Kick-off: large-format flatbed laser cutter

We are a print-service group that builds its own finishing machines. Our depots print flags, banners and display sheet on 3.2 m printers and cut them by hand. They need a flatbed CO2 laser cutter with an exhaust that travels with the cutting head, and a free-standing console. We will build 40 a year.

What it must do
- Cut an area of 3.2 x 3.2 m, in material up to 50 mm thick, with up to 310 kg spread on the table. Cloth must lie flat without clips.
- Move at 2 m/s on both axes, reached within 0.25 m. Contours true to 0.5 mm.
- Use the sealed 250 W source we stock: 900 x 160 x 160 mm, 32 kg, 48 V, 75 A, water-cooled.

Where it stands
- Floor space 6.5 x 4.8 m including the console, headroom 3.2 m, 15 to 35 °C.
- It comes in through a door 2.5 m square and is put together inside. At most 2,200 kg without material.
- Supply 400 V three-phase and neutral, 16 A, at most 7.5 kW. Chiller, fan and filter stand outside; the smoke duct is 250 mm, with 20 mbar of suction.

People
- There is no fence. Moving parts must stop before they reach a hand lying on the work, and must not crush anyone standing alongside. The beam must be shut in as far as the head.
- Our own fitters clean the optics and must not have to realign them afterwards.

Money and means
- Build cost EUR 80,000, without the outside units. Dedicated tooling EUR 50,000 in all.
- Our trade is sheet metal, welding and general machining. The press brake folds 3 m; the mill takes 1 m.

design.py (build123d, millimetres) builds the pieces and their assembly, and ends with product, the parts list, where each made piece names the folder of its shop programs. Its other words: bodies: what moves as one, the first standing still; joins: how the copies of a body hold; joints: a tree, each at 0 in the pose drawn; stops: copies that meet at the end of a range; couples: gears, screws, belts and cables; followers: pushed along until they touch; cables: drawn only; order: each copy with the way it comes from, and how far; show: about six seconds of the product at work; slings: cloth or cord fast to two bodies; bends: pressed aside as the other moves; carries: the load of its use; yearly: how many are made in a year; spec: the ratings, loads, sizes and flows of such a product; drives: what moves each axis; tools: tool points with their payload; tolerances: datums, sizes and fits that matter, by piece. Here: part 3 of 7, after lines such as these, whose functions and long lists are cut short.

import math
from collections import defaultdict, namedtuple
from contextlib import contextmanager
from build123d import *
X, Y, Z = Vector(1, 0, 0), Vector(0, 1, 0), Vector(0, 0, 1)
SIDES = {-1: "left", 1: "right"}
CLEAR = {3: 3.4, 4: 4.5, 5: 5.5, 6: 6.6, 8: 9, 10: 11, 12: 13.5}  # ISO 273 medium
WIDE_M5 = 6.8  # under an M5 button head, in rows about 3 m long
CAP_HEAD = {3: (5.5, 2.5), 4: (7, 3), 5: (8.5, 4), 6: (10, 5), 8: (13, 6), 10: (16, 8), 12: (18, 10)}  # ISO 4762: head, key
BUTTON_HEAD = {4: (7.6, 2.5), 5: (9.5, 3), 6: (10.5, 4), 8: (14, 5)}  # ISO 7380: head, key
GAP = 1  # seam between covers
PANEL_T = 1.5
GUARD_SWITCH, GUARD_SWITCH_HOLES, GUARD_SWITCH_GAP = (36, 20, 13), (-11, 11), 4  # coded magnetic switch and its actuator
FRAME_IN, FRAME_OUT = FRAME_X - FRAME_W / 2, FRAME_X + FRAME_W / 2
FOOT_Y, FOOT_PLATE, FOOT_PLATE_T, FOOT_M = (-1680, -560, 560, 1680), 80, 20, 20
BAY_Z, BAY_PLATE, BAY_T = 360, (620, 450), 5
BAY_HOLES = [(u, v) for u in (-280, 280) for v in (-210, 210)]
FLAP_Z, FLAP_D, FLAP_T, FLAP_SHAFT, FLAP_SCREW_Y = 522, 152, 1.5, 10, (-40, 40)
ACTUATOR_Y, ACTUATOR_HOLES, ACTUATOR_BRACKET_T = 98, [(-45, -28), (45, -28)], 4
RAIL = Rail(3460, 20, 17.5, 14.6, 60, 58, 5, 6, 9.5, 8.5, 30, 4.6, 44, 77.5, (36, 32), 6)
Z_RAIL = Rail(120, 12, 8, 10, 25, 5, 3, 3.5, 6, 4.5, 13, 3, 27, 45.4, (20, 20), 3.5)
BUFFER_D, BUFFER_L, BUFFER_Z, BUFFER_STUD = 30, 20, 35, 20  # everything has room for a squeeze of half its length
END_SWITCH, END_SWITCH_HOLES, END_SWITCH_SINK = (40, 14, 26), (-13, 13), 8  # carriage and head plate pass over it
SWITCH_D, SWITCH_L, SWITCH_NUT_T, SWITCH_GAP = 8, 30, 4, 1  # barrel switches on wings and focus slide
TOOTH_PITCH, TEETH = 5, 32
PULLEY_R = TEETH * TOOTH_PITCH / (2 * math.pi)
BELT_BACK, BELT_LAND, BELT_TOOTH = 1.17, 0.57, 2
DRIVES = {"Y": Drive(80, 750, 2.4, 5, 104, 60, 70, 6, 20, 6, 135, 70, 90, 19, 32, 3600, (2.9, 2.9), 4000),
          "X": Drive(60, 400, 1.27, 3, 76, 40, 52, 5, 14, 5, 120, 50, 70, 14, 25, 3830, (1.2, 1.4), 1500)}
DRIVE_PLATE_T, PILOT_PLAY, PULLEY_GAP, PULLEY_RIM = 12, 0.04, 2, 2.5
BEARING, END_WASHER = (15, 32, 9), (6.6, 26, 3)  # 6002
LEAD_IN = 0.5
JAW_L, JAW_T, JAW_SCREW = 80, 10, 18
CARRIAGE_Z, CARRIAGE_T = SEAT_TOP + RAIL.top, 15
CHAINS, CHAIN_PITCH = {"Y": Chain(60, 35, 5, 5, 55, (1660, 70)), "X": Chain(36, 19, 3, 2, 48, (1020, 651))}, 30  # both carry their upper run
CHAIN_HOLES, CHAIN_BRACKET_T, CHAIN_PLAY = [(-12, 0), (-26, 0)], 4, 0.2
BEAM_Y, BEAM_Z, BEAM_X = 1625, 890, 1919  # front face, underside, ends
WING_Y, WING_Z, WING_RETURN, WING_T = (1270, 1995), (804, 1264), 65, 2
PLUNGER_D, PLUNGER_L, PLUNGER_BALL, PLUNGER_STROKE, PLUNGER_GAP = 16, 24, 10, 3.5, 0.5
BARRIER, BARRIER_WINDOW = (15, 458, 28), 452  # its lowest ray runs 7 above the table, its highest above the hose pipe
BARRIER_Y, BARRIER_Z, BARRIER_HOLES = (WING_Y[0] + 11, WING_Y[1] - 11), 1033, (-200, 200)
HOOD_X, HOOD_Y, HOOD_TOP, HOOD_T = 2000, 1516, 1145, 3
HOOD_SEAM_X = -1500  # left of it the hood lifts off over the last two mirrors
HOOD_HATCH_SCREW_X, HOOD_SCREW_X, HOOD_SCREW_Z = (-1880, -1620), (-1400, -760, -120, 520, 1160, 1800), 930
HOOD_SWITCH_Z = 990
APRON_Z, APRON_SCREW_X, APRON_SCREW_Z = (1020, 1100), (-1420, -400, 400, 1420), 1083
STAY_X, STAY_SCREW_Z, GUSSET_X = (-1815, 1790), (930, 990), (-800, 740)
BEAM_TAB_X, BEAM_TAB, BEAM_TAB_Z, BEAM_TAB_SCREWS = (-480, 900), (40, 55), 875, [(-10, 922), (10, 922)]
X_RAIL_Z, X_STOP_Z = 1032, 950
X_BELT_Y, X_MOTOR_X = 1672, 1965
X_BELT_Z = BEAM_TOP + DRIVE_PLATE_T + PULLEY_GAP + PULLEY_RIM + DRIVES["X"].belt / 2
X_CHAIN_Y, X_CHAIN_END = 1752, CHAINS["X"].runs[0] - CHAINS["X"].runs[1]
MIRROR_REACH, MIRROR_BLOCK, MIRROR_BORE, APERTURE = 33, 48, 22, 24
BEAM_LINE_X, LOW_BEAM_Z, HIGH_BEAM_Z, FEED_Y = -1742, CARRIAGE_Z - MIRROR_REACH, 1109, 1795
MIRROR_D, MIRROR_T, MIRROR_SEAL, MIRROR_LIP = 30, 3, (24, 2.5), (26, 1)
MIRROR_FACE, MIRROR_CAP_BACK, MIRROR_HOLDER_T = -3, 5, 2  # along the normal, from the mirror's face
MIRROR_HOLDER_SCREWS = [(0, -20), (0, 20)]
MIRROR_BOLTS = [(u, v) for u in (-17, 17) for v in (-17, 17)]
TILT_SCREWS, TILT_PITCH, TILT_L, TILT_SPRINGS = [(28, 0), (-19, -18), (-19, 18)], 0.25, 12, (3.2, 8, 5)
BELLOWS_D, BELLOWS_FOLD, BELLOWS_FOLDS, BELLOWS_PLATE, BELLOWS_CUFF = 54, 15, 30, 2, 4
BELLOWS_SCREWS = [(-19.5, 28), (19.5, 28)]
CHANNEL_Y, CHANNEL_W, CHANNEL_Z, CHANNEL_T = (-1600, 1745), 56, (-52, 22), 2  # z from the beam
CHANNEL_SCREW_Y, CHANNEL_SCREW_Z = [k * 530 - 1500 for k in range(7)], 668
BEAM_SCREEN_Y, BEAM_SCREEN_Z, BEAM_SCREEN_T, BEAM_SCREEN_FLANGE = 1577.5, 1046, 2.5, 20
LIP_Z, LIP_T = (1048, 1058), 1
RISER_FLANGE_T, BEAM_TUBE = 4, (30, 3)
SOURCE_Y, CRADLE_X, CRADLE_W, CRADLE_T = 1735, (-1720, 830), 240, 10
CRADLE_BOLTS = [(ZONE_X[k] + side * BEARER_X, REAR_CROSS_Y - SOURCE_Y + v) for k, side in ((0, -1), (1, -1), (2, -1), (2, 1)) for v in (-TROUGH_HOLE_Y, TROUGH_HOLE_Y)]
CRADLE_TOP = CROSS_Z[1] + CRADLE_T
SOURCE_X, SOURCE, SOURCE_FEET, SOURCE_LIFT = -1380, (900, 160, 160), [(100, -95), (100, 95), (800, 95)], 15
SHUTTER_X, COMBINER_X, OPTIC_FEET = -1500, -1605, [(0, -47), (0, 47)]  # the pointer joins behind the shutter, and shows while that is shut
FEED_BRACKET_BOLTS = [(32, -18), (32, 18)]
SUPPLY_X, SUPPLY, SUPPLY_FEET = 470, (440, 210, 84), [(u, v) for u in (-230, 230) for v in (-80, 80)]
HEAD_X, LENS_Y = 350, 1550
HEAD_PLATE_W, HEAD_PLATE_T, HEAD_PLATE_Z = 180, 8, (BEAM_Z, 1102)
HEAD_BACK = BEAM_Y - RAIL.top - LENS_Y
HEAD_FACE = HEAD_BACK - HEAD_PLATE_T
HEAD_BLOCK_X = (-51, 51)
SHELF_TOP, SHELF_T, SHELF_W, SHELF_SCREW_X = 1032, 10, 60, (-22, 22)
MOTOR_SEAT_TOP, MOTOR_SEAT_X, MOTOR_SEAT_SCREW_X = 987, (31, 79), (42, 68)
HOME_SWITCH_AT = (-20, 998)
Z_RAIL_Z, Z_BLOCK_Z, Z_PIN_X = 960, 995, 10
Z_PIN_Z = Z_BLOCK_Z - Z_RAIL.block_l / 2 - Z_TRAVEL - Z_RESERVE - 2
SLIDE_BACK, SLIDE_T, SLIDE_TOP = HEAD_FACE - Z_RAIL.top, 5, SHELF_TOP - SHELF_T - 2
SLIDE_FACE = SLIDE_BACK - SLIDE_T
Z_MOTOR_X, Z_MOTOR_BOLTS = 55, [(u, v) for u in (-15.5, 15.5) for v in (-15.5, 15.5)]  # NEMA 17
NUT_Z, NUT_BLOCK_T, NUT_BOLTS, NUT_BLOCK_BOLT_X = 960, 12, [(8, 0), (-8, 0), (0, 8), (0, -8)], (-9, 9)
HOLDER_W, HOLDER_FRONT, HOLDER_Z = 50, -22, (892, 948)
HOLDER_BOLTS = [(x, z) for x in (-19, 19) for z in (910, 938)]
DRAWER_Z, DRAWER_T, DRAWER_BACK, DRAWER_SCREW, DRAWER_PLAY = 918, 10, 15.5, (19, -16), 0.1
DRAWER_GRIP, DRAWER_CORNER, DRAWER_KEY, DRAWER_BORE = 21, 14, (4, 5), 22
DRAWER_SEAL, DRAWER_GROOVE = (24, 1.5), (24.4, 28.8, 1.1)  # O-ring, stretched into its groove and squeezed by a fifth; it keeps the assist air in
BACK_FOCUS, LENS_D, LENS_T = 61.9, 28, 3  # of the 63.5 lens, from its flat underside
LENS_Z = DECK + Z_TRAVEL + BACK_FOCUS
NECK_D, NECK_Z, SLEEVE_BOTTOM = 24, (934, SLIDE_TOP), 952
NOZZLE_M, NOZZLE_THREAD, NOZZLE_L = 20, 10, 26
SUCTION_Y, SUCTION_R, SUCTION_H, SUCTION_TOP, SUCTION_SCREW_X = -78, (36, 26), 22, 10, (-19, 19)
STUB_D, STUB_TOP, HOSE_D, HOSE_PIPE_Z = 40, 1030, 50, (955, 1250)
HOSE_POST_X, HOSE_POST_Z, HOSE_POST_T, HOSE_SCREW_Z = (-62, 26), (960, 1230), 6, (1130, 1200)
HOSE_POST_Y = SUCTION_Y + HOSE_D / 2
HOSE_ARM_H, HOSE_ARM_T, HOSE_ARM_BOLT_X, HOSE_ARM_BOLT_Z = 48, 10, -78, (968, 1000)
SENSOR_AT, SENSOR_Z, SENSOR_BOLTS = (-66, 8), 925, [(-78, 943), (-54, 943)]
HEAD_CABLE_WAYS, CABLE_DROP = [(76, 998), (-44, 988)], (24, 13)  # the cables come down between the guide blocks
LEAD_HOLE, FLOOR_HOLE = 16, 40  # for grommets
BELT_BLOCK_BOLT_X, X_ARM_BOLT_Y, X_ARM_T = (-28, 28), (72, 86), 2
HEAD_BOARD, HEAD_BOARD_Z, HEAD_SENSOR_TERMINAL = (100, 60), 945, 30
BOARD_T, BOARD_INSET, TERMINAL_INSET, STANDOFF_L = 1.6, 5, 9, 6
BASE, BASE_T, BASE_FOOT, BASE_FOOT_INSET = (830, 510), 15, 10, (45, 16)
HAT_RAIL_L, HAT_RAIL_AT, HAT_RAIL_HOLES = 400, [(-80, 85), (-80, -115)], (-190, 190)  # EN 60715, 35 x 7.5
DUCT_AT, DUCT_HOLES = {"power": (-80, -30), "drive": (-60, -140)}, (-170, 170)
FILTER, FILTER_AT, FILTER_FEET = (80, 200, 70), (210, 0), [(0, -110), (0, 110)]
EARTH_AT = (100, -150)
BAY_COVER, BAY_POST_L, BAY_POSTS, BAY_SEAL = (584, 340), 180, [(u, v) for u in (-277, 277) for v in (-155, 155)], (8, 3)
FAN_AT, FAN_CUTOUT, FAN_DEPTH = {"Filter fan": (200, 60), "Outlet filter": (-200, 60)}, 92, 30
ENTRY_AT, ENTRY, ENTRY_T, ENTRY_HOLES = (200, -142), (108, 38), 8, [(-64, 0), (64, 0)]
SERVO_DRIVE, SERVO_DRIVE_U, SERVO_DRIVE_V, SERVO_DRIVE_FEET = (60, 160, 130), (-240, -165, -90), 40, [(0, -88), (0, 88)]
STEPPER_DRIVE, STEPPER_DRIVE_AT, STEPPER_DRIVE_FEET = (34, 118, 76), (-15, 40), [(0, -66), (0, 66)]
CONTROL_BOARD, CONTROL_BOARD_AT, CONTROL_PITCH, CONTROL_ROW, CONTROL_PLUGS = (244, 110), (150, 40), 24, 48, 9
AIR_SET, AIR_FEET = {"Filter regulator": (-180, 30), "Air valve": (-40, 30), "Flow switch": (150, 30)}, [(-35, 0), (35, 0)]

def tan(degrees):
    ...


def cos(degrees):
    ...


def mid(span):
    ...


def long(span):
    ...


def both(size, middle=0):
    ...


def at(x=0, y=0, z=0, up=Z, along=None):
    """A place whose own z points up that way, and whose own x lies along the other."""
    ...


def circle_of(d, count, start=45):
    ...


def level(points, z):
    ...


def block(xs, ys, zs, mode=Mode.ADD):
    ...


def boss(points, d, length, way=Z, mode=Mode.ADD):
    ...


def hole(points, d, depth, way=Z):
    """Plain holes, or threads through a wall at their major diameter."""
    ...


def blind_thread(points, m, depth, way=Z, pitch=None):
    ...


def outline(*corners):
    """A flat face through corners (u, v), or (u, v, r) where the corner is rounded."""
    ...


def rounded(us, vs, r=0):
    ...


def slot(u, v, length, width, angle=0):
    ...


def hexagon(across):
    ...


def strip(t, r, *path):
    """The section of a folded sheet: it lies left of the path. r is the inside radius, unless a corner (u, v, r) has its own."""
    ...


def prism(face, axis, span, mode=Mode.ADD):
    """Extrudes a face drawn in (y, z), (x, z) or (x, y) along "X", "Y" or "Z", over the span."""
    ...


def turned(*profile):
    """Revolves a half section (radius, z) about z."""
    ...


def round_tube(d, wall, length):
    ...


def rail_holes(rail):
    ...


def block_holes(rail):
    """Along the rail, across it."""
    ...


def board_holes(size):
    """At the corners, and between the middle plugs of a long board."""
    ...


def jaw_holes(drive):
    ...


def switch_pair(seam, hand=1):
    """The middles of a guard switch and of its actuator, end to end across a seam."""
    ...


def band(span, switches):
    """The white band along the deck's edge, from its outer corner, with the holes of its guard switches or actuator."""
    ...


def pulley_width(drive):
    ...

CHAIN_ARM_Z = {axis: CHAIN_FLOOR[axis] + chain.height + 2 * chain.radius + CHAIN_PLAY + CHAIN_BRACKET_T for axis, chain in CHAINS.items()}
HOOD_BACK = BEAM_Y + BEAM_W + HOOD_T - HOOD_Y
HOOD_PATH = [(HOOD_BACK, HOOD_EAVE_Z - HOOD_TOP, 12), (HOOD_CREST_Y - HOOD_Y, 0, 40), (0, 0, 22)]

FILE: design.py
def make_hood(hatch=False):
    """The long part, or the hatch at its left end; y from its front, z from its top."""
    span = (-HOOD_X, HOOD_SEAM_X - GAP / 2) if hatch else (HOOD_SEAM_X + GAP / 2, HOOD_X)
    with BuildPart() as hood:
        prism(strip(HOOD_T, 0, (HOOD_BACK, HOOD_SCREW_Z - 15 - HOOD_TOP), *HOOD_PATH, (0, APRON_SCREW_Z - 13 - HOOD_TOP)), "X", span)
        hole([(x, HOOD_BACK, HOOD_SCREW_Z - HOOD_TOP) for x in (HOOD_HATCH_SCREW_X if hatch else HOOD_SCREW_X)], CLEAR[5] if hatch else WIDE_M5, HOOD_T, -Y)
        hole([(switch_pair(-HOOD_SEAM_X, -1)[hatch] + u, HOOD_BACK, HOOD_SWITCH_Z - HOOD_TOP) for u in GUARD_SWITCH_HOLES], CLEAR[4], HOOD_T, -Y)
        if not hatch:
            hole([(x, 0, APRON_SCREW_Z - HOOD_TOP) for x in APRON_SCREW_X], CLEAR[4], HOOD_T, Y)
    return hood.part


def make_beam_screen():
    """With hood, apron and two lips it makes a duct round the beam; y from its front, z from the hood's roof"""
    with BuildPart() as screen:
        prism(outline((0, 0), (BEAM_SCREEN_FLANGE, 0), (BEAM_SCREEN_FLANGE, -BEAM_SCREEN_T), (BEAM_SCREEN_T, -BEAM_SCREEN_T), (BEAM_SCREEN_T, BEAM_SCREEN_Z - HOOD_TOP + HOOD_T), (0, BEAM_SCREEN_Z - HOOD_TOP + HOOD_T)), "X", both(2 * (HOOD_X - GAP)))
    return screen.part


def make_hood_end():
    low = APRON_Z[0] - HOOD_TOP
    with BuildPart() as plate:
        prism(outline((HOOD_BACK, low, 2), *[(y, z, r + HOOD_T) for y, z, r in HOOD_PATH], (0, low, 2)), "X", both(WING_T))
    return plate.part


def make_apron():
    """Screens the laser beam on its way to the head."""
    with BuildPart() as apron:
        block(both(2 * HOOD_X), (-HOOD_T, 0), both(long(APRON_Z)))
        hole([(x, 0, APRON_SCREW_Z - mid(APRON_Z)) for x in APRON_SCREW_X], CLEAR[4], HOOD_T, -Y)
    return apron.part


def make_hood_stay():
    """Props the apron at each end of the bridge; y from the beam's face, z from its underside."""
    reach, low, high = HOOD_Y - BEAM_Y, 22, APRON_Z[0] + 20 - BEAM_Z
    with BuildPart() as stay:
        prism(strip(3, 3, (30, 0), (0, 0), (0, reach)), "Z", (low, high))
        prism(outline((-18, low), (reach, high - 18), (reach, low)), "X", (0, 3), Mode.SUBTRACT)
        prism(outline((-20, low + 26, 3), (-20, high - 16, 3), (reach + 20, high - 16, 3)), "X", (0, 3), Mode.SUBTRACT)
        hole([(18, 0, z - BEAM_Z) for z in STAY_SCREW_Z], CLEAR[5], 3, -Y)
    return stay.part


def make_beam_gusset():
    """The two inner stays lie flat on the beam so that the head clears them"""
    low, high = 24, APRON_Z[0] - 12 - BEAM_Z
    with BuildPart() as gusset:
        prism(outline((8, low, 3), (30, low, 3), (105, high, 3), (8, high, 3)), "Y", (-3, 0))
        prism(outline((28, low + 16, 3), (82, high - 10, 3), (28, high - 10, 3)), "Y", (-3, 0), Mode.SUBTRACT)
        hole([(18, 0, z - BEAM_Z) for z in STAY_SCREW_Z], CLEAR[5], 3, -Y)
    return gusset.part


def make_beam_tab():
    with BuildPart() as tab:
        prism(rounded(both(BEAM_TAB[0]), (0, BEAM_TAB[1]), 4), "Y", (-3, 0))
        hole([(x, 0, z - BEAM_TAB_Z) for x, z in BEAM_TAB_SCREWS], CLEAR[5], 3, -Y)
    return tab.part


# ======== Beam path

MIRROR_NORMAL = Vector(1, 0, 1).normalized()
MIRROR_SEAT = at(0, 0, 0, MIRROR_NORMAL, Vector(1, 0, -1).normalized())  # z = 0 is the mirror's face


def make_mirror_block():
    """The beam enters along +x and leaves along -z, through the face that is screwed on."""
    reach, half, cut = MIRROR_REACH, MIRROR_BLOCK / 2, -MIRROR_FACE * math.sqrt(2)
    with BuildPart() as mount:
        prism(outline((-reach, -reach, 1), (half, -reach, 1), (half, -half - cut), (-half - cut, half), (-reach, half, 1)), "Y", both(MIRROR_BLOCK))
        hole([(-reach, 0, 0)], MIRROR_BORE, reach + half, X)
        hole([(0, 0, -reach)], MIRROR_BORE, reach + half)
        blind_thread(level(MIRROR_BOLTS, -reach), 4, 7)
        blind_thread([(-reach, u, -v) for u, v in BELLOWS_SCREWS], 3, 7, X)
        blind_thread([(MIRROR_SEAT * Pos(u, v, MIRROR_FACE)).position for u, v in TILT_SCREWS], 3, 6, -MIRROR_NORMAL, TILT_PITCH)
    return mount.part


def make_mirror_cap():
    """Three fine screws tilt it against disc springs. The mirror lies on its lip and comes out at the back, so that cleaning leaves the aim alone."""
    low, height = -MIRROR_LIP[1], MIRROR_CAP_BACK + MIRROR_LIP[1]
    with BuildPart() as cap:
        prism(rounded((-26, 34), both(MIRROR_BLOCK), 4), "Z", (low, MIRROR_CAP_BACK))
        hole([(0, 0, low)], MIRROR_LIP[0], height)
        hole([(0, 0, 0)], MIRROR_D + 0.2, height)
        hole(level(TILT_SCREWS, low), CLEAR[3], height)
        hole(level(TILT_SCREWS, low), TILT_SPRINGS[1] + 0.5, MIRROR_FACE + TILT_SPRINGS[2] - low)
        hole(level(MIRROR_HOLDER_SCREWS, low), 3, height)
    return cap.part


def make_mirror_holder():
    with BuildPart() as holder:
        prism(rounded(both(MIRROR_D), both(MIRROR_BLOCK), 8), "Z", (0, MIRROR_HOLDER_T))
        hole(level(MIRROR_HOLDER_SCREWS, 0), CLEAR[3], MIRROR_HOLDER_T)
    return holder.part


def make_beam_channel():
    """The bellows slides in it; x and z from the beam."""
    wall, half, floor, (low, high) = -FRAME_IN - BEAM_LINE_X, CHANNEL_W / 2, -BELLOWS_D / 2 - 0.2, CHANNEL_Z
    with BuildPart() as channel:
        prism(outline((wall, low), (-half, low), (-half, floor - CHANNEL_T), (half + CHANNEL_T, floor - CHANNEL_T), (half + CHANNEL_T, high), (half, high), (half, floor), (-half, floor), (-half, high), (wall, high)), "Y", CHANNEL_Y)
        hole([(wall, y, CHANNEL_SCREW_Z - LOW_BEAM_Z) for y in CHANNEL_SCREW_Y], WIDE_M5, -half - wall, X)
    return channel.part


MIRROR_FOOT_Z = HIGH_BEAM_Z - MIRROR_REACH
RISER_FOOT_Z = {"Riser tube": CARRIAGE_Z + CARRIAGE_T, "Neck tube": SHELF_TOP}  # under mirrors 3 and 4


def make_riser_tube(piece="Riser tube"):
    with BuildPart() as tube:
        round_tube(*BEAM_TUBE, MIRROR_FOOT_Z - RISER_FOOT_Z[piece] - 2 * RISER_FLANGE_T)
    return tube.part


def make_riser_flange():
    with BuildPart() as flange:
        prism(rounded(both(MIRROR_BLOCK), both(MIRROR_BLOCK), 4), "Z", (0, RISER_FLANGE_T))
        hole([(0, 0, 0)], APERTURE, RISER_FLANGE_T)
        hole(level(MIRROR_BOLTS, 0), CLEAR[4], RISER_FLANGE_T)
    return flange.part


def make_feed_bracket():
    """Holds the first mirror in front of the source."""
    rise = LOW_BEAM_Z - CRADLE_TOP
    with BuildPart() as bracket:
        prism(strip(5, 6, (0, rise + 25), (0, 0), (45, 0)), "Y", both(60))
        hole([(0, 0, rise)], APERTURE, 5, X)
        hole([(0, u, rise + v) for u, v in MIRROR_BOLTS], CLEAR[4], 5, X)
        hole(level(FEED_BRACKET_BOLTS, 0), CLEAR[6], 5)
    return bracket.part


def make_cradle():
    feed = FEED_Y - SOURCE_Y
    with BuildPart() as cradle:
        prism(rounded(CRADLE_X, both(CRADLE_W), 10), "Z", (0, CRADLE_T))
        hole(level(CRADLE_BOLTS, 0), CLEAR[10], CRADLE_T)
        hole([(SOURCE_X + x, y, 0) for x, y in SOURCE_FEET], 8, CRADLE_T)
        hole([(BEAM_LINE_X + MIRROR_REACH + x, feed + y, 0) for x, y in FEED_BRACKET_BOLTS], 6, CRADLE_T)
        hole([(x + u, feed + v, 0) for x in (SHUTTER_X, COMBINER_X) for u, v in OPTIC_FEET] + [(SUPPLY_X + u, v, 0) for u, v in SUPPLY_FEET], 5, CRADLE_T)
    return cradle.part


# ======== Head; x and y from the lens axis

SHELF_SCREWS = [(x, SHELF_TOP - SHELF_T / 2) for x in SHELF_SCREW_X]
MOTOR_SEAT_SCREWS = [(x, MOTOR_SEAT_TOP - SHELF_T / 2) for x in MOTOR_SEAT_SCREW_X]


def make_head_plate():
    """z from the X rail."""
    own = lambda points, y=HEAD_FACE: [(x, y, z - X_RAIL_Z) for x, z in points]
    shelf = own(SHELF_SCREWS + MOTOR_SEAT_SCREWS, HEAD_BACK)
    half, (low, high) = HEAD_PLATE_W / 2, [z - X_RAIL_Z for z in HEAD_PLATE_Z]
    with BuildPart() as plate:
        prism(outline((-half, low, 10), (half, low, 10), (half, 30, 10), (40, high, 8), (-40, high, 8), (-half, 30, 10)), "Y", (HEAD_FACE, HEAD_BACK))
        hole(own([(x + u, X_RAIL_Z + v) for x in HEAD_BLOCK_X for u, v in block_holes(RAIL)]), CLEAR[5], HEAD_PLATE_T, Y)
        hole(own([(x, X_BELT_Z) for x in BELT_BLOCK_BOLT_X]), CLEAR[6], HEAD_PLATE_T, Y)
        hole(own([(0, Z_RAIL_Z + z) for z in rail_holes(Z_RAIL)]), 3, HEAD_PLATE_T, Y)
        hole(own([(u, HEAD_BOARD_Z + v) for u, v in board_holes(HEAD_BOARD)]), CLEAR[3], HEAD_PLATE_T, Y)
        hole(own([(Z_PIN_X, Z_PIN_Z)]), 4, HEAD_PLATE_T, Y)
        hole(own(SENSOR_BOLTS), 5, HEAD_PLATE_T, Y)
        hole(own([HOME_SWITCH_AT]), SWITCH_D, HEAD_PLATE_T, Y)
        hole(own([(HOSE_ARM_BOLT_X, z) for z in HOSE_ARM_BOLT_Z]), 6, HEAD_PLATE_T, Y)
        hole(own(HEAD_CABLE_WAYS), LEAD_HOLE, HEAD_PLATE_T, Y)
        hole(shelf, CLEAR[4], HEAD_PLATE_T, -Y)
        hole(shelf, 7.5, 4.5, -Y)
    return plate.part


def make_shelf():
    """Carries the last mirror on its neck; z from its top"""
    half = SHELF_W / 2
    with BuildPart() as shelf:
        prism(outline((-half, HEAD_FACE), (-half, -26, 5), (half, -26, 5), (half, HEAD_FACE)), "Z", (-SHELF_T, 0))
        hole([(0, 0, 0)], BEAM_TUBE[0] + 0.1, SHELF_T, -Z)
        hole(level(MIRROR_BOLTS, 0), CLEAR[4], SHELF_T, -Z)
        blind_thread([(x, HEAD_FACE, -SHELF_T / 2) for x in SHELF_SCREW_X], 4, 11, -Y)
        hole([(0, -26, -SHELF_T / 2)], 4, 26, Y)
    return shelf.part


def make_motor_seat():
    """Carries the focus motor, below the beam's duct; z from its top"""
    near, far = MOTOR_SEAT_X
    with BuildPart() as seat:
        prism(outline((near, HEAD_FACE), (near, -24, 5), (far, -24, 5), (far, HEAD_FACE)), "Z", (-SHELF_T, 0))
        hole([(Z_MOTOR_X, 0, 0)], 22.1, SHELF_T, -Z)
        hole([(Z_MOTOR_X + u, v, 0) for u, v in Z_MOTOR_BOLTS], CLEAR[3], SHELF_T, -Z)
        blind_thread([(x, HEAD_FACE, -SHELF_T / 2) for x in MOTOR_SEAT_SCREW_X], 4, 11, -Y)
    return seat.part


def make_beam_sleeve():
    with BuildPart() as sleeve:
        round_tube(BEAM_TUBE[0], 2.5, SHELF_TOP - SLEEVE_BOTTOM)
    return sleeve.part


def make_focus_slide():
    """z from the middle of its guide block"""
    own = lambda points: [(x, SLIDE_FACE, z - Z_BLOCK_Z) for x, z in points]
    half, low, top, arm = HOLDER_W / 2, HOLDER_Z[0] + 8 - Z_BLOCK_Z, SLIDE_TOP - Z_BLOCK_Z, NUT_Z + 4 - Z_BLOCK_Z
    tip, shoulder = Z_MOTOR_X + 15, HOME_SWITCH_AT[1] + 6 - Z_BLOCK_Z
    with BuildPart() as slide:
        prism(outline((-half, low, 3), (half, low, 3), (half, arm - 40, 8), (tip, arm - 19, 4), (tip, arm, 3), (half, arm, 6), (half, shoulder, 3), (14, shoulder, 4), (14, top, 2),
                      (-14, top, 2), (-14, shoulder, 4), (-half, shoulder, 2)), "Y", (SLIDE_FACE, SLIDE_BACK))
        hole(own([(v, Z_BLOCK_Z + u) for u, v in block_holes(Z_RAIL)]), CLEAR[3], SLIDE_T, Y)
        hole(own(HOLDER_BOLTS), CLEAR[4], SLIDE_T, Y)
        hole(own([(Z_MOTOR_X + x, NUT_Z - NUT_BLOCK_T / 2) for x in NUT_BLOCK_BOLT_X]), CLEAR[3], SLIDE_T, Y)
    return slide.part


def make_nut_block():
    with BuildPart() as nut:
        prism(outline((-14, SLIDE_FACE), (-14, -14, 6), (14, -14, 6), (14, SLIDE_FACE)), "Z", (-NUT_BLOCK_T, 0))
        hole([(0, 0, 0)], 10.4, NUT_BLOCK_T, -Z)
        hole(level(NUT_BOLTS, 0), 3, NUT_BLOCK_T, -Z)
        blind_thread([(x, SLIDE_FACE, -NUT_BLOCK_T / 2) for x in NUT_BLOCK_BOLT_X], 3, 8, -Y)
    return nut.part


def make_lens_holder():
    """z from its underside. With the slide lowered the lens drawer comes out toward +x; a step in the slot lets it in one way only, and a knurled screw holds it."""
    z0, height, half, back = HOLDER_Z[0], long(HOLDER_Z), HOLDER_W / 2, DRAWER_BACK + DRAWER_PLAY
    low, high = DRAWER_Z - z0 - DRAWER_PLAY, DRAWER_Z - z0 + DRAWER_T
    with BuildPart() as holder:
        prism(rounded(both(HOLDER_W), (HOLDER_FRONT, SLIDE_FACE), 2), "Z", (0, height))
        mouth = [(half - 2, low), (half, low - 1), (half, high)]
        prism(outline((-half, high), (-half, low), *mouth), "Y", (HOLDER_FRONT, back - DRAWER_KEY[1]), Mode.SUBTRACT)
        prism(outline((DRAWER_KEY[0] - half, high, 4.5), (DRAWER_KEY[0] - half, low, 4.5), *mouth), "Y", (HOLDER_FRONT, back), Mode.SUBTRACT)
        hole([(0, 0, 0)], NOZZLE_M - 1, height)
        hole([(0, 0, 0)], NOZZLE_M, NOZZLE_THREAD + 2)
        hole([(0, 0, height)], NECK_D + 0.1, HOLDER_Z[1] - NECK_Z[0], -Z)
        hole([(0, HOLDER_FRONT, height - 8)], 4, -HOLDER_FRONT, Y)
        hole([(0, HOLDER_FRONT, 18)], 5, -HOLDER_FRONT, Y)
        hole([(*DRAWER_SCREW, height)], CLEAR[3], height - high, -Z)
        blind_thread([(x, SLIDE_FACE, z - z0) for x, z in HOLDER_BOLTS], 4, 10, -Y)
        blind_thread([(x, 0, 0) for x in SUCTION_SCREW_X], 4, 9)
    return holder.part


def make_lens_drawer():
    """Its grip stands out toward +x and stops against the holder; its far corner is cut off for the holder's step."""
    half, (inside, outside, deep) = HOLDER_W / 2, DRAWER_GROOVE
    tip, lug, relief = half + DRAWER_GRIP, SLIDE_FACE - 0.5, DRAWER_BACK - 3
    with BuildPart() as drawer:
        prism(outline((-half, HOLDER_FRONT, 2), (tip, HOLDER_FRONT, 6), (tip, lug, 6), (half, lug), (half, relief, 2.5), (half - 6, relief, 2.5), (half - 6, DRAWER_BACK),
                      (DRAWER_CORNER - half, DRAWER_BACK, 2), (-half, DRAWER_BACK - DRAWER_CORNER, 2)), "Z", (0, DRAWER_T))
        hole([(0, 0, 0)], outside, deep)
        boss([(0, 0, 0)], inside, deep)
        hole([(0, 0, 0)], DRAWER_BORE, DRAWER_T)
        hole([(0, 0, LENS_Z - DRAWER_Z)], LENS_D + 0.2, DRAWER_T)
        hole([(half + DRAWER_GRIP / 2, mid((HOLDER_FRONT, lug)), 0)], 13, DRAWER_T)
        hole([(*DRAWER_SCREW, 0)], 3, DRAWER_T)
    return drawer.part


def make_lens_neck():
    with BuildPart() as neck:
        round_tube(NECK_D, 2.5, long(NECK_Z))
    return neck.part


NOZZLE_OUTSIDE = [(3, -NOZZLE_L), (12, -8), (12, 0), (NOZZLE_M / 2 - 1, 0), (NOZZLE_M / 2 - 1, 2), (NOZZLE_M / 2, 2), (NOZZLE_M / 2, NOZZLE_THREAD - 1), (NOZZLE_M / 2 - 1, NOZZLE_THREAD)]
NOZZLE_BORES = [(15, -6), (9, -20), (3, -NOZZLE_L)]  # diameter, where it ends


def make_nozzle():
    """M20 x 1; z from its shoulder."""
    inside, top = [], NOZZLE_THREAD
    for (d, z), (smaller, _) in zip(NOZZLE_BORES, NOZZLE_BORES[1:] + NOZZLE_BORES[-1:]):
        inside += [(d / 2, top), (d / 2, z)]
        top = z - (d - smaller) / 2 / tan(59)
    with BuildPart() as nozzle:
        turned(*NOZZLE_OUTSIDE, *inside)
    return nozzle.part


def make_suction_hood():
    """Shields the nozzle and leads the smoke to the hose; z from its top."""
    taper = math.degrees(math.asin(long(SUCTION_R) / SUCTION_Y))

    def plan(inset):
        ends = [(y, r - inset) for y, r in zip((0, SUCTION_Y), SUCTION_R)]
        with BuildSketch() as face:
            Polygon(*[(side * r * cos(taper), y - r * cos(90 - taper)) for side in SIDES for y, r in ends[::-side]], align=None)
            for y, r in ends:
                with Locations((0, y)):
                    Circle(r)
        return face.sketch

    with BuildPart() as hood:
        prism(plan(0), "Z", (-SUCTION_H, 0))
        prism(plan(3), "Z", (-SUCTION_H, -SUCTION_TOP), Mode.SUBTRACT)
        hole([(0, 0, 0)], 24.5, SUCTION_TOP, -Z)
        hole([(0, SUCTION_Y, 0)], STUB_D + 0.1, SUCTION_TOP, -Z)
        hole([(x, 0, 0) for x in SUCTION_SCREW_X], CLEAR[4], SUCTION_TOP, -Z)
        hole([(0, SUCTION_Y - SUCTION_R[1], -SUCTION_TOP / 2)], 4, SUCTION_R[1], Y)
    return hood.part


def make_suction_stub():
    with BuildPart() as stub:
        round_tube(STUB_D, 2, STUB_TOP - HOLDER_Z[0] + SUCTION_TOP)
    return stub.part


def make_hose_pipe():
    with BuildPart() as pipe:
        round_tube(HOSE_D, 4, long(HOSE_PIPE_Z))
        hole([(0, HOSE_D / 2, z - HOSE_PIPE_Z[0]) for z in HOSE_SCREW_Z], 4, 6, -Y)
    return pipe.part


def make_hose_arm():
    """Comes forward under the apron to the post; z from its underside"""
    left, front, t = HOSE_POST_X[0], HOSE_POST_Y + HOSE_POST_T, HOSE_ARM_T
    toe, heights = HOSE_ARM_BOLT_X - t, [z - HOSE_POST_Z[0] for z in HOSE_ARM_BOLT_Z]
    with BuildPart() as arm:
        prism(outline((left, front), (left + t, front), (left + t, HEAD_FACE), (toe, HEAD_FACE), (toe, HEAD_FACE - t), (left, HEAD_FACE - t, 9)), "Z", (0, HOSE_ARM_H))
        hole([(HOSE_ARM_BOLT_X, HEAD_FACE, z) for z in heights], CLEAR[6], t, -Y)
        blind_thread([(left + t / 2, front, z) for z in heights], 5, 12, Y)
    return arm.part


def make_hose_post():
    """Rises in front of the apron and carries the pipe; y from its front, z from its lower edge."""
    z0 = HOSE_POST_Z[0]
    with BuildPart() as post:
        prism(rounded(HOSE_POST_X, (0, long(HOSE_POST_Z)), 4), "Y", (0, HOSE_POST_T))
        hole([(HOSE_POST_X[0] + HOSE_ARM_T / 2, 0, z - z0) for z in HOSE_ARM_BOLT_Z], CLEAR[5], HOSE_POST_T, Y)
        hole([(0, 0, z - z0) for z in HOSE_SCREW_Z], CLEAR[4], HOSE_POST_T, Y)
    return post.part


def make_sensor_bracket():
    x, y = SENSOR_AT
    with BuildPart() as bracket:
        prism(strip(3, 3, (y - 17, 0), (HEAD_FACE, 0), (HEAD_FACE, 28)), "X", both(40))
        hole([(0, y, 0)], 18.5, 3)
        hole([(u - x, HEAD_FACE, z - SENSOR_Z) for u, z in SENSOR_BOLTS], CLEAR[5], 3, -Y)
    return bracket.part


BELT_BLOCK_L = X_BELT_Y - PULLEY_R - BELT_BACK - LENS_Y - HEAD_BACK
BELT_BLOCK_H = DRIVES["X"].belt + 20


def make_belt_block():
    with BuildPart() as spacer:
        block(both(JAW_L), (0, BELT_BLOCK_L), both(BELT_BLOCK_H))
        prism(rounded(both(CABLE_DROP[0]), both(2 * CABLE_DROP[1]), 6.5), "Z", both(BELT_BLOCK_H), Mode.SUBTRACT)
        blind_thread([(x, 0, 0) for x in BELT_BLOCK_BOLT_X], 6, 14, Y)
        blind_thread([(u, BELT_BLOCK_L, v) for u, v in jaw_holes(DRIVES["X"])], 4, 12, -Y)
        blind_thread([(0, y - HEAD_BACK, BELT_BLOCK_H / 2) for y in X_ARM_BOLT_Y], 4, 10, -Z)
    return spacer.part

def make_x_chain_arm():
    """Reaches over the belt to the energy chain; z from the top of the belt block"""
    step = X_BELT_Y + PULLEY_R + 8 - LENS_Y
    drop = CHAIN_ARM_Z["X"] - X_BELT_Z - BELT_BLOCK_H / 2
    with BuildPart() as arm:
        prism(strip(X_ARM_T, X_ARM_T, (X_ARM_BOLT_Y[0] - 10, 0), (step, 0), (step, drop), (X_CHAIN_Y + 12 - LENS_Y, drop)), "X", both(40))
        hole([(X_CHAIN_END + u - HEAD_X, X_CHAIN_Y - LENS_Y + v, drop) for u, v in CHAIN_HOLES], CLEAR[4], X_ARM_T)
        hole([(0, y, 0) for y in X_ARM_BOLT_Y], CLEAR[4], X_ARM_T)
    return arm.part


# ======== Boards and mounting plates

def make_board(size):
    with BuildPart() as board:
        block(both(size[0]), both(size[1]), (0, BOARD_T))
        hole(level(board_holes(size), 0), 3.2, BOARD_T)
    return board.part


def moved(origin, points):
    return [(origin[0] + u, origin[1] + v) for u, v in points]


def bay_threads(bay):
    """The tapped holes of a mounting plate, by size."""
    shared = moved(DUCT_AT.get(bay, (0, 0)), [(u, 0) for u in DUCT_HOLES]) + moved(ENTRY_AT, ENTRY_HOLES) + BAY_POSTS
    if bay == "power":
        return {5: [(x + u, y) for x, y in HAT_RAIL_AT for u in HAT_RAIL_HOLES] + moved(FILTER_AT, FILTER_FEET) + shared + [EARTH_AT]}
    if bay == "drive":
        return {5: [p for u in SERVO_DRIVE_U for p in moved((u, SERVO_DRIVE_V), SERVO_DRIVE_FEET)] + moved(STEPPER_DRIVE_AT, STEPPER_DRIVE_FEET) + shared,
                3: moved(CONTROL_BOARD_AT, board_holes(CONTROL_BOARD))}
    return {5: [p for origin in AIR_SET.values() for p in moved(origin, AIR_FEET)]}


def make_bay_plate(bay):
    with BuildPart() as plate:
        prism(rounded(both(BAY_PLATE[0]), both(BAY_PLATE[1]), 5), "Z", (-BAY_T, 0))
        hole(level(BAY_HOLES, 0), CLEAR[6], BAY_T, -Z)
        for m, points in bay_threads(bay).items():
            hole(level(points, 0), m, BAY_T, -Z)
        if bay in DUCT_AT:
            prism(rounded(both(ENTRY[0], ENTRY_AT[0]), both(ENTRY[1], ENTRY_AT[1]), 3), "Z", (-BAY_T, 0), Mode.SUBTRACT)
    return plate.part


def make_bay_cover():
    """Shuts a plate's switchgear in against fingers, lint and smoke; its corners are sealed after painting. z from its inner face."""
    (x, y), rim, r = [size / 2 for size in BAY_COVER], BAY_SEAL[1] - 1 - BAY_POST_L, 2
    corner = 2 * (r + PANEL_T) + 1
    with BuildPart() as cover:
        prism(strip(PANEL_T, r, (x, rim), (x, PANEL_T), (-x, PANEL_T), (-x, rim)), "Y", both(BAY_COVER[1] - corner))
        prism(strip(PANEL_T, r, (y, rim), (y, PANEL_T), (-y, PANEL_T), (-y, rim)), "X", both(BAY_COVER[0] - corner))
        hole(level(BAY_POSTS, 0), CLEAR[5], PANEL_T)
        for u, v in FAN_AT.values():
            block(both(FAN_CUTOUT, u), both(FAN_CUTOUT, v), (0, PANEL_T), Mode.SUBTRACT)
    return cover.part


# ======== Bought: fasteners

def make_screw(kind, m, length):
    """Socket screws: "Cap" ISO 4762, "Button" ISO 7380, "Set" ISO 4026."""
    r, tip = m / 2, min(0.12 * m, 0.6)
    shank = [(0, -length), (r - tip, -length), (r, tip - length), (r, 0)]
    if kind == "Cap":
        (head, key), top = CAP_HEAD[m], m
        profile = shank + [(head / 2, 0), (head / 2, 0.9 * m), (head / 2 - 0.1 * m, m), (0, m)]
    elif kind == "Button":
        (head, key), top = BUTTON_HEAD[m], 0.55 * m
        profile = shank + [(head / 2, 0), (head / 2, 0.08 * m), (0.38 * head, 0.36 * m), (0.22 * head, top), (0, top)]
    else:
        profile, key, top = shank + [(0, 0)], m / 2, 0
    with BuildPart() as screw:
        turned(*profile)
        prism(hexagon(key), "Z", (top - (0.4 if kind == "Button" else 0.55) * m, top), Mode.SUBTRACT)
    return screw.part


def make_ring(bore, outside, height):
    """Washers, spacers, clinch standoffs and bearing rings."""
    with BuildPart() as ring:
        round_tube(outside, (outside - bore) / 2, height)
    return ring.part


def make_pin(d, length):
    with BuildPart() as pin:
        boss([(0, 0, 0)], d, length)
        chamfer(pin.edges().filter_by(GeomType.CIRCLE), d / 10)
    return pin.part


def make_disc(d, height):
    with BuildPart() as disc:
        boss([(0, 0, 0)], d, height)
    return disc.part


def make_nut(m, across, height):
    with BuildPart() as nut:
        prism(hexagon(across), "Z", (0, height))
        hole([(0, 0, 0)], m, height)
    return nut.part


def make_standoff(m, across, length, stud):
    """Male-female; the stud points to -z."""
    with BuildPart() as standoff:
        prism(hexagon(across), "Z", (0, length))
        boss([(0, 0, 0)], m, stud, -Z)
        hole([(0, 0, length)], m, min(2.5 * m, length - 0.5), -Z)
    return standoff.part


def make_blind_standoff(m, d, length, deep):
    """Its closed head lies flush at z = 0; the hexagon and the groove that the sheet flows into are left off"""
    with BuildPart() as standoff:
        boss([(0, 0, 0)], d, length)
        hole([(0, 0, length)], m, deep, -Z)
    return standoff.part


def make_o_ring(bore, cord):
    with BuildPart() as ring:
        Torus((bore + cord) / 2, cord / 2)
    return ring.part


def make_levelling_foot():
    with BuildPart() as foot:
        turned((0, 0), (40, 0), (40, 6), (16, 22), (0, 22))
        prism(hexagon(24), "Z", (22, 36))
        boss([(0, 0, 36)], FOOT_M, 100)
    return foot.part


def make_rubber_foot():
    with BuildPart() as foot:
        turned((0, 0), (15, 0), (12.6, -BASE_FOOT), (0, -BASE_FOOT))
    return foot.part


def make_buffer():
    with BuildPart() as buffer:
        boss([(0, 0, 0)], BUFFER_D, BUFFER_L)
        fillet(buffer.edges().sort_by(Axis.Z)[-1], 2)
        boss([(0, 0, 0)], 8, BUFFER_STUD, -Z)
    return buffer.part


def make_knurled_screw():
    with BuildPart() as screw:
        turned((0, -25), (1.5, -25), (1.5, 0), (3, 0), (3, 5), (6, 5), (6, 7.5), (0, 7.5))
    return screw.part


def make_plunger():
    """The sleeve of a ball plunger; its rolled-in lip at z = 0 keeps the ball."""
    r = PLUNGER_BALL / 2
    lip = 0.12 * r
    with BuildPart() as sleeve:
        boss([(0, 0, 0)], PLUNGER_D, PLUNGER_L, -Z)
        chamfer(sleeve.edges().filter_by(GeomType.CIRCLE), 0.08 * PLUNGER_D)
        hole([(0, 0, 0)], 2 * math.sqrt(r ** 2 - (r - PLUNGER_STROKE - lip) ** 2) + 0.04, lip, -Z)
        hole([(0, 0, -lip)], PLUNGER_BALL + 0.1, 0.6 * PLUNGER_L, -Z)
        block(both(2 * PLUNGER_D), both(2.5), (-PLUNGER_L, 3 - PLUNGER_L), Mode.SUBTRACT)
    return sleeve.part


def make_plunger_ball():
    with BuildPart() as ball:
        with Locations((0, 0, PLUNGER_STROKE - PLUNGER_BALL / 2)):
            Sphere(PLUNGER_BALL / 2)
    return ball.part


# ======== Bought: guides and drives

def rail_section(rail, play):
    w, n, h = rail.width / 2 + play, rail.waist / 2 + play, rail.height
    half = [(w, -play), (w, 0.45 * h), (n, 0.58 * h), (n, 0.68 * h), (w, 0.8 * h), (w, h + play)]
    return outline(*half, *[(-y, z) for y, z in half[::-1]])


def make_rail(rail):
    seats = [(x, 0, rail.height) for x in rail_holes(rail)]
    with BuildPart() as bar:
        prism(rail_section(rail, 0), "X", both(rail.length))
        hole(seats, rail.bore, rail.height, -Z)
        hole(seats, rail.head, rail.sink, -Z)
    return bar.part


def make_guide_block(rail):
    with BuildPart() as guide:
        block(both(0.68 * rail.block_l), both(rail.block_w), (rail.gap, rail.top))
        block(both(rail.block_l), both(rail.block_w - 1), (rail.gap, rail.top - 1))  # end caps with wipers
        prism(rail_section(rail, 0.05), "X", both(rail.block_l), Mode.SUBTRACT)
        hole(level(block_holes(rail), rail.top), rail.screw, rail.deep, -Z)
    return guide.part


def pilot(d, root, tip):
    """A spigot or shaft end on the z axis, with its lead-in."""
    turned((0, root), (d / 2, root), (d / 2, tip - math.copysign(LEAD_IN, tip - root)), (d / 2 - LEAD_IN, tip), (0, tip))


def lead_ins(d, length):
    """Chamfers both mouths of a bore on the z axis."""
    for mouth, inner in ((0, LEAD_IN), (length, length - LEAD_IN)):
        revolve(Plane.XZ * outline((0, mouth), (d / 2 + LEAD_IN, mouth), (d / 2, inner), (0, inner)), Axis.Z, mode=Mode.SUBTRACT)


def hub_screw(drive):
    return (drive.motor_shaft / 2 + 5, 6, 12 - drive.box_l)


def make_gearbox(drive):
    """z = 0 is the output flange."""
    with BuildPart() as case:
        boss([(0, 0, 0)], drive.size, drive.box_l, -Z)
        prism(rounded(both(drive.size), both(drive.size), 5), "Z", (-drive.box_l, 30 - drive.box_l))
        pilot(drive.pilot, 0, 3)
        hole([(0, 0, 3)], drive.shaft + 5.1, 20, -Z)
        hole([(0, 0, -17)], drive.pilot + 0.1, 20.1, -Z)
        hole([(0, 0, -drive.box_l)], drive.motor_shaft + 12.1, drive.box_l - 37)
        hole([(0, 0, -drive.box_l)], drive.motor_shaft + 28, 20)
        hole([hub_screw(drive)], 10, drive.size, Y)
        hole([(0, 0, -drive.box_l)], drive.motor_pilot + 0.04, 4)
        hole(level(circle_of(drive.circle, 4), 0), drive.bolt, 12, -Z)
        hole(level(circle_of(drive.motor_circle, 4), -drive.box_l), drive.bolt, 14)
    return case.part


def key_face(drive):
    start = DRIVE_PLATE_T + PULLEY_GAP + 3
    return slot(0, start + (drive.belt - 4) / 2, drive.belt - 4, drive.key, 90)  # DIN 6885 A


def make_gearbox_output(drive):
    shoulder = DRIVE_PLATE_T + PULLEY_GAP
    tip = shoulder + pulley_width(drive) - 0.5
    with BuildPart() as shaft:
        turned((0, -37), (drive.pilot / 2, -37), (drive.pilot / 2, -17.05), (drive.shaft / 2 + 2.5, -17.05), (drive.shaft / 2 + 2.5, shoulder), (drive.shaft / 2, shoulder), (drive.shaft / 2, tip - 0.5), (drive.shaft / 2 - 0.5, tip), (0, tip))
        prism(key_face(drive), "X", (drive.shaft / 2 - 0.6 * drive.key, drive.shaft), Mode.SUBTRACT)
        hole([(0, 0, tip)], 6, 16, -Z)
    return shaft.part


def make_gearbox_input(drive):
    """Sun shaft with its clamping hub."""
    z, (x, y, level_of) = 5 - drive.box_l, hub_screw(drive)
    with BuildPart() as hub:
        boss([(0, 0, z)], drive.motor_shaft + 12, drive.box_l - 42.2)
        boss([(0, 0, z)], drive.motor_shaft + 24, 14)
        hole([(0, 0, z)], drive.motor_shaft, 26)
        block((0, drive.size), both(1.5), (z, z + 26), Mode.SUBTRACT)
        hole([(x, y, level_of)], 9.5, 20, Y)
        hole([(x, y, level_of)], CLEAR[5], y, -Y)
        hole([(x, 0, level_of)], 5, 20, -Y)
    return hub.part


def make_key(drive):
    seat = drive.shaft / 2 - 0.6 * drive.key
    with BuildPart() as key:
        prism(key_face(drive), "X", (seat, seat + drive.key))
    return key.part


def make_servo(drive):
    """Stator in its case, with the encoder at the back and both plugs toward -y; z = 0 is the flange."""
    half, back = drive.size / 2, -drive.motor_l
    waist = 0.4 * half
    with BuildPart() as case:
        prism(rounded(both(drive.size), both(drive.size), 5), "Z", (-8, 0))
        prism(outline(*[(a * u, b * v) for a, b, flip in ((1, 1, 1), (-1, 1, -1), (-1, -1, 1), (1, -1, -1)) for u, v in ((half, waist), (waist, half))[::flip]]), "Z", (back + 28, -8))
        boss([(0, 0, back)], drive.size - 14, 28)
        pilot(drive.motor_pilot, 0, 3)
        for z in (back + 14, back + 44):
            block(both(16), (8 - half, -half - 12), both(18, z))
        hole([(0, 0, 3)], drive.motor_shaft + 0.06, drive.motor_l - 15, -Z)
        hole([(0, 0, -20)], half + 0.6, drive.motor_l - 59.9, -Z)
        hole(level(circle_of(drive.motor_circle, 4), 0), CLEAR[drive.bolt], 8, -Z)
    return case.part


def make_servo_rotor(drive):
    with BuildPart() as rotor:
        pilot(drive.motor_shaft, 22 - drive.motor_l, 30)
        boss([(0, 0, -20.05)], drive.size / 2, drive.motor_l - 60, -Z)
    return rotor.part


def pulley_body(drive):
    """32 grooves, HTD 5M, between two flanges."""
    r, width = PULLEY_R - BELT_LAND, pulley_width(drive)
    with BuildSketch() as teeth:
        Circle(r)
        with PolarLocations(r, TEETH):
            Polygon((0.3, 1.75), (-BELT_TOOTH - 0.2, 1.05), (-BELT_TOOTH - 0.2, -1.05), (0.3, -1.75), align=None, mode=Mode.SUBTRACT)
    prism(teeth.sketch, "Z", (0, width))
    boss([(0, 0, 0), (0, 0, width - 1.5)], 56, 1.5)


def make_pulley(drive):
    with BuildPart() as pulley:
        pulley_body(drive)
        hole([(0, 0, 0)], drive.shaft + 0.02, pulley_width(drive))
        lead_ins(drive.shaft + 0.02, pulley_width(drive))
        block((0, drive.shaft / 2 + 0.4 * drive.key + 0.3), both(drive.key), (0, pulley_width(drive)), Mode.SUBTRACT)
    return pulley.part


def make_idler(drive):
    with BuildPart() as idler:
        pulley_body(drive)
        hole([(0, 0, 0)], BEARING[1] - 4, pulley_width(drive))
        hole([(0, 0, 0), (0, 0, pulley_width(drive) - BEARING[2])], BEARING[1] - 0.02, BEARING[2])  # N7
        lead_ins(BEARING[1] - 0.02, pulley_width(drive))
    return idler.part


def make_belt(drive):
    """Round the motor pulley at the origin and the idler on +x; its two ends meet in the jaw."""
    arc = math.pi * PULLEY_R

    def point(s, h):
        lap, s = divmod(s, drive.span + arc)
        turn = max(s - drive.span, 0) / PULLEY_R
        x, y = min(s, drive.span) - drive.span / 2 + (PULLEY_R + h) * math.sin(turn), (PULLEY_R + h) * math.cos(turn)
        return (drive.span / 2 + (-x if lap % 2 else x), -y if lap % 2 else y, -drive.belt / 2)

    tooth = [(-1.55, -BELT_LAND), (-0.9, -BELT_LAND - BELT_TOOTH), (0.9, -BELT_LAND - BELT_TOOTH), (1.55, -BELT_LAND)]
    teeth = Wire.make_polygon([point(k * TOOTH_PITCH + u, h) for k in range(2 * drive.span // TOOTH_PITCH + TEETH) for u, h in tooth])
    back = Pos(0, 0, -drive.belt / 2) * slot(drive.span / 2, 0, drive.span + 2 * (PULLEY_R + BELT_BACK), 2 * (PULLEY_R + BELT_BACK)).wire()
    with BuildPart() as belt:
        extrude(Face(back, [teeth]), drive.belt, dir=Z, clean=False)
    return belt.part


def make_energy_chain(chain):
    (lower, upper), radius, inside = chain.runs, chain.radius, chain.width - 2 * chain.side

    def band(depth):
        with BuildSketch() as face:
            with BuildLine():
                for r in both(depth, radius):
                    Line((0, radius - r), (lower, radius - r))
                    ThreePointArc((lower, radius - r), (lower + r, radius), (lower, radius + r))
                    Line((lower, radius + r), (lower - upper, radius + r))
                Line((0, -depth / 2), (0, depth / 2))
                Line((lower - upper, 2 * radius - depth / 2), (lower - upper, 2 * radius + depth / 2))
            make_face()
        return face.sketch

    links = [(lower - CHAIN_PITCH * (k + 0.5), 0, z) for z, run in ((0, lower), (2 * radius, upper)) for k in range(run // CHAIN_PITCH)]
    with BuildPart() as carrier:
        prism(band(chain.height), "Y", both(chain.width))
        prism(band(chain.height - 2 * chain.bar), "Y", both(inside), Mode.SUBTRACT)
        with Locations(*links):
            Box(CHAIN_PITCH - 12, inside, chain.height, mode=Mode.SUBTRACT)
        block((-36, 0), both(chain.width), (-chain.height / 2, 2 - chain.height / 2))
        hole(level(CHAIN_HOLES, -chain.height / 2), CLEAR[4], 2)
    return carrier.part


def make_chain_bracket(chain):
    """The moving end: its cheeks take the last link. z from its top."""
    inside = chain.width + 2 * CHAIN_PLAY
    with BuildPart() as bracket:
        block((-36, 14), both(inside + 3), (-CHAIN_BRACKET_T - 0.8 * chain.height, 0))
        block((-36, 14), both(inside), (-2 * chain.height, -CHAIN_BRACKET_T), Mode.SUBTRACT)
        hole(level(CHAIN_HOLES, 0), 4, CHAIN_BRACKET_T, -Z)
    return bracket.part


def make_focus_motor():
    """NEMA 17 with an encoder; the screw leaves along -z."""
    with BuildPart() as motor:
        prism(rounded(both(42.3), both(42.3), 5), "Z", (0, 40))
        boss([(0, 0, 40)], 36, 16)
        pilot(22, 0, -2)
        block((21, 28), both(16), (26, 38))
        hole([(0, 0, -2)], 8.06, 40)
        hole([(0, 0, 9.95)], 26.4, 20.1)
        hole(level(Z_MOTOR_BOLTS, 0), 3, 4.5)
    return motor.part


def make_focus_screw():
    with BuildPart() as screw:
        boss([(0, 0, 36)], 8, 143, -Z)
        boss([(0, 0, 10)], 26, 20)
    return screw.part


def make_focus_nut():
    with BuildPart() as nut:
        boss([(0, 0, 0)], 22, 3.5)
        boss([(0, 0, 0)], 10.2, 11.5, -Z)
        hole([(0, 0, 3.5)], 8, 15, -Z)
        hole(level(NUT_BOLTS, 0), 3.5, 3.5)
    return nut.part


def make_actuator():
    """Damper actuator; z is its hollow output."""
    with BuildPart() as case:
        prism(rounded(both(64), (-62, 28), 12), "Z", (0, 46))
        block(both(104), both(16, ACTUATOR_HOLES[0][1]), (0, 3))
        hole([(0, 0, 0)], 20.1, 46)
        hole([(0, 0, 9.95)], 40.2, 20.1)
        hole(level(ACTUATOR_HOLES, 0), CLEAR[4], 3)
    return case.part


def make_actuator_hub():
    with BuildPart() as hub:
        boss([(0, 0, 1)], 20, 59)
        boss([(0, 0, 10)], 40, 20)
        hole([(0, 0, 0)], FLAP_SHAFT + 0.04, 60)
        hole([(0, 0, 54)], 4, 10, Y)
    return hub.part


# ======== Bought: source, optics and sensors

def make_source():
    """The beam leaves along -x; z from its underside."""
    length, width, height = SOURCE
    beam = LOW_BEAM_Z - CRADLE_TOP - SOURCE_LIFT
    with BuildPart() as source:
        prism(rounded(both(width), (0, height), 8), "X", (0, length))
        for k in range(4):
            block((40, length - 40), both(8, (k - 1.5) * 30), (height - 5, height), Mode.SUBTRACT)
        for x, y in SOURCE_FEET:
            block(both(50, x), (0, y * 1.15), (0, 10))
        hole(level(SOURCE_FEET, 0), CLEAR[8], 10)
        hole([(0, FEED_Y - SOURCE_Y, beam)], 30, 12, X)
        boss([(length, y, 40) for y in (-45, 45)], 18, 25, X)  # coolant
        boss([(length, y, 120) for y in (-45, 0, 45)], 14, 16, X)  # 48 V and control
    return source.part


def make_expander():
    with BuildPart() as expander:
        turned((9, -10), (15, -10), (15, 0), (21, 0), (21, 40), (18, 44), (18, 89), (9, 89))
    return expander.part


def make_optic_unit(length, snout, pointer):
    """Shutter or beam combiner on its foot, with a tube toward -x."""
    beam = LOW_BEAM_Z - CRADLE_TOP
    with BuildPart() as unit:
        prism(rounded(both(length), both(70), 5), "Z", (0, beam + 35))
        block(both(30), both(114), (0, 6))
        boss([(-length / 2, 0, beam)], 30, snout, -X)
        boss([(0, 0, beam + 35)], *((16, 36) if pointer else (36, 28)))
        hole([(length / 2, 0, beam)], 20, length + snout, -X)
        hole(level(OPTIC_FEET, 0), CLEAR[5], 6)
    return unit.part


def make_lens():
    with BuildPart() as lens:
        with BuildSketch(Plane.XZ):
            with BuildLine():
                Polyline((0, LENS_T + 0.8), (0, 0), (LENS_D / 2, 0), (LENS_D / 2, LENS_T), (LENS_D / 2 - 2, LENS_T))
                TangentArc((0, LENS_T + 0.8), (LENS_D / 2 - 2, LENS_T), tangent=(1, 0))
            make_face()
        revolve(axis=Axis.Z)
    return lens.part


BELLOWS_L = FEED_Y - LENS_Y - 2 * MIRROR_REACH


def make_bellows():
    """Closed, from mirror 2 at the origin to mirror 1 on +y. It opens to 3400; a quarter of its 120 folds are drawn"""
    start, r, half = BELLOWS_PLATE + BELLOWS_CUFF, BELLOWS_D / 2, MIRROR_BLOCK / 2
    folds = [(r - BELLOWS_FOLD * (1 - k % 2), start + (BELLOWS_L - 2 * start) * k / (2 * BELLOWS_FOLDS)) for k in range(2 * BELLOWS_FOLDS + 1)]
    outside = [(folds[0][0], 0), *folds, (folds[0][0], BELLOWS_L)]
    with BuildPart() as bellows:
        block(both(MIRROR_BLOCK), (0, BELLOWS_PLATE), (-half, MIRROR_REACH - 1))
        block((-half, MIRROR_REACH - 1), (BELLOWS_L - BELLOWS_PLATE, BELLOWS_L), both(MIRROR_BLOCK))
        hole([(0, 0, 0)], MIRROR_BORE, BELLOWS_L, Y)
        revolve(outline(*outside, *[(x - 1.5, y) for x, y in outside[::-1]]), Axis.Y)
        hole([(u, 0, v) for u, v in BELLOWS_SCREWS] + [(v, BELLOWS_L - BELLOWS_PLATE, u) for u, v in BELLOWS_SCREWS], CLEAR[3], BELLOWS_PLATE, Y)
    return bellows.part


def make_beam_lip(wall):
    """From the wall at this y to the beam's line. It is drawn cut back where riser and neck press it aside"""
    root, (low, high) = wall - LENS_Y, LIP_Z
    t, tip = math.copysign(LIP_T, -root), math.copysign(0.05, root)
    with BuildPart() as lip:
        prism(outline((root, low), (root + t, low), (tip, high), (tip, high + LIP_T), (root + t, low + LIP_T), (root + t, high + 2), (root, high + 2)), "X", both(2 * (HOOD_X - GAP)))
        hole([(x, 0, low) for x in (BEAM_LINE_X, HEAD_X)], BEAM_TUBE[0] + 0.4, 2 * long(LIP_Z))
    return lip.part


def make_end_switch():
    """It looks along +z."""
    length, width, height = END_SWITCH
    with BuildPart() as switch:
        prism(rounded(both(length), both(width), 2), "Z", (0, height))
        hole([(u, 0, 0) for u in END_SWITCH_HOLES], CLEAR[4], height)
        hole([(u, 0, height) for u in END_SWITCH_HOLES], 8, END_SWITCH_SINK, -Z)
    return switch.part


def make_guard_switch():
    """Switch or actuator; it is screwed from its back."""
    length, width, height = GUARD_SWITCH
    with BuildPart() as switch:
        prism(rounded(both(length), both(width), 2), "Z", (0, height))
        hole([(u, 0, 0) for u in GUARD_SWITCH_HOLES], 4, 8)
    return switch.part


def make_barrel_sensor(d, length, collar=None):
    """Threaded barrel; it looks along +z from z = 0."""
    with BuildPart() as sensor:
        boss([(0, 0, 0)], d, length, -Z)
        if collar:
            prism(hexagon(d + 6), "Z", (-collar - 4, -collar))
    return sensor.part


def make_light_barrier():
    """A slim light curtain with no blind length at its ends; it looks along +z."""
    width, length, depth = BARRIER
    with BuildPart() as bar:
        prism(rounded(both(width), (0, depth), 2), "Y", both(length))
        block(both(8), both(BARRIER_WINDOW), (depth - 1, depth), Mode.SUBTRACT)
        hole([(0, y, 0) for y in BARRIER_HOLES], 4, 9)
    return bar.part
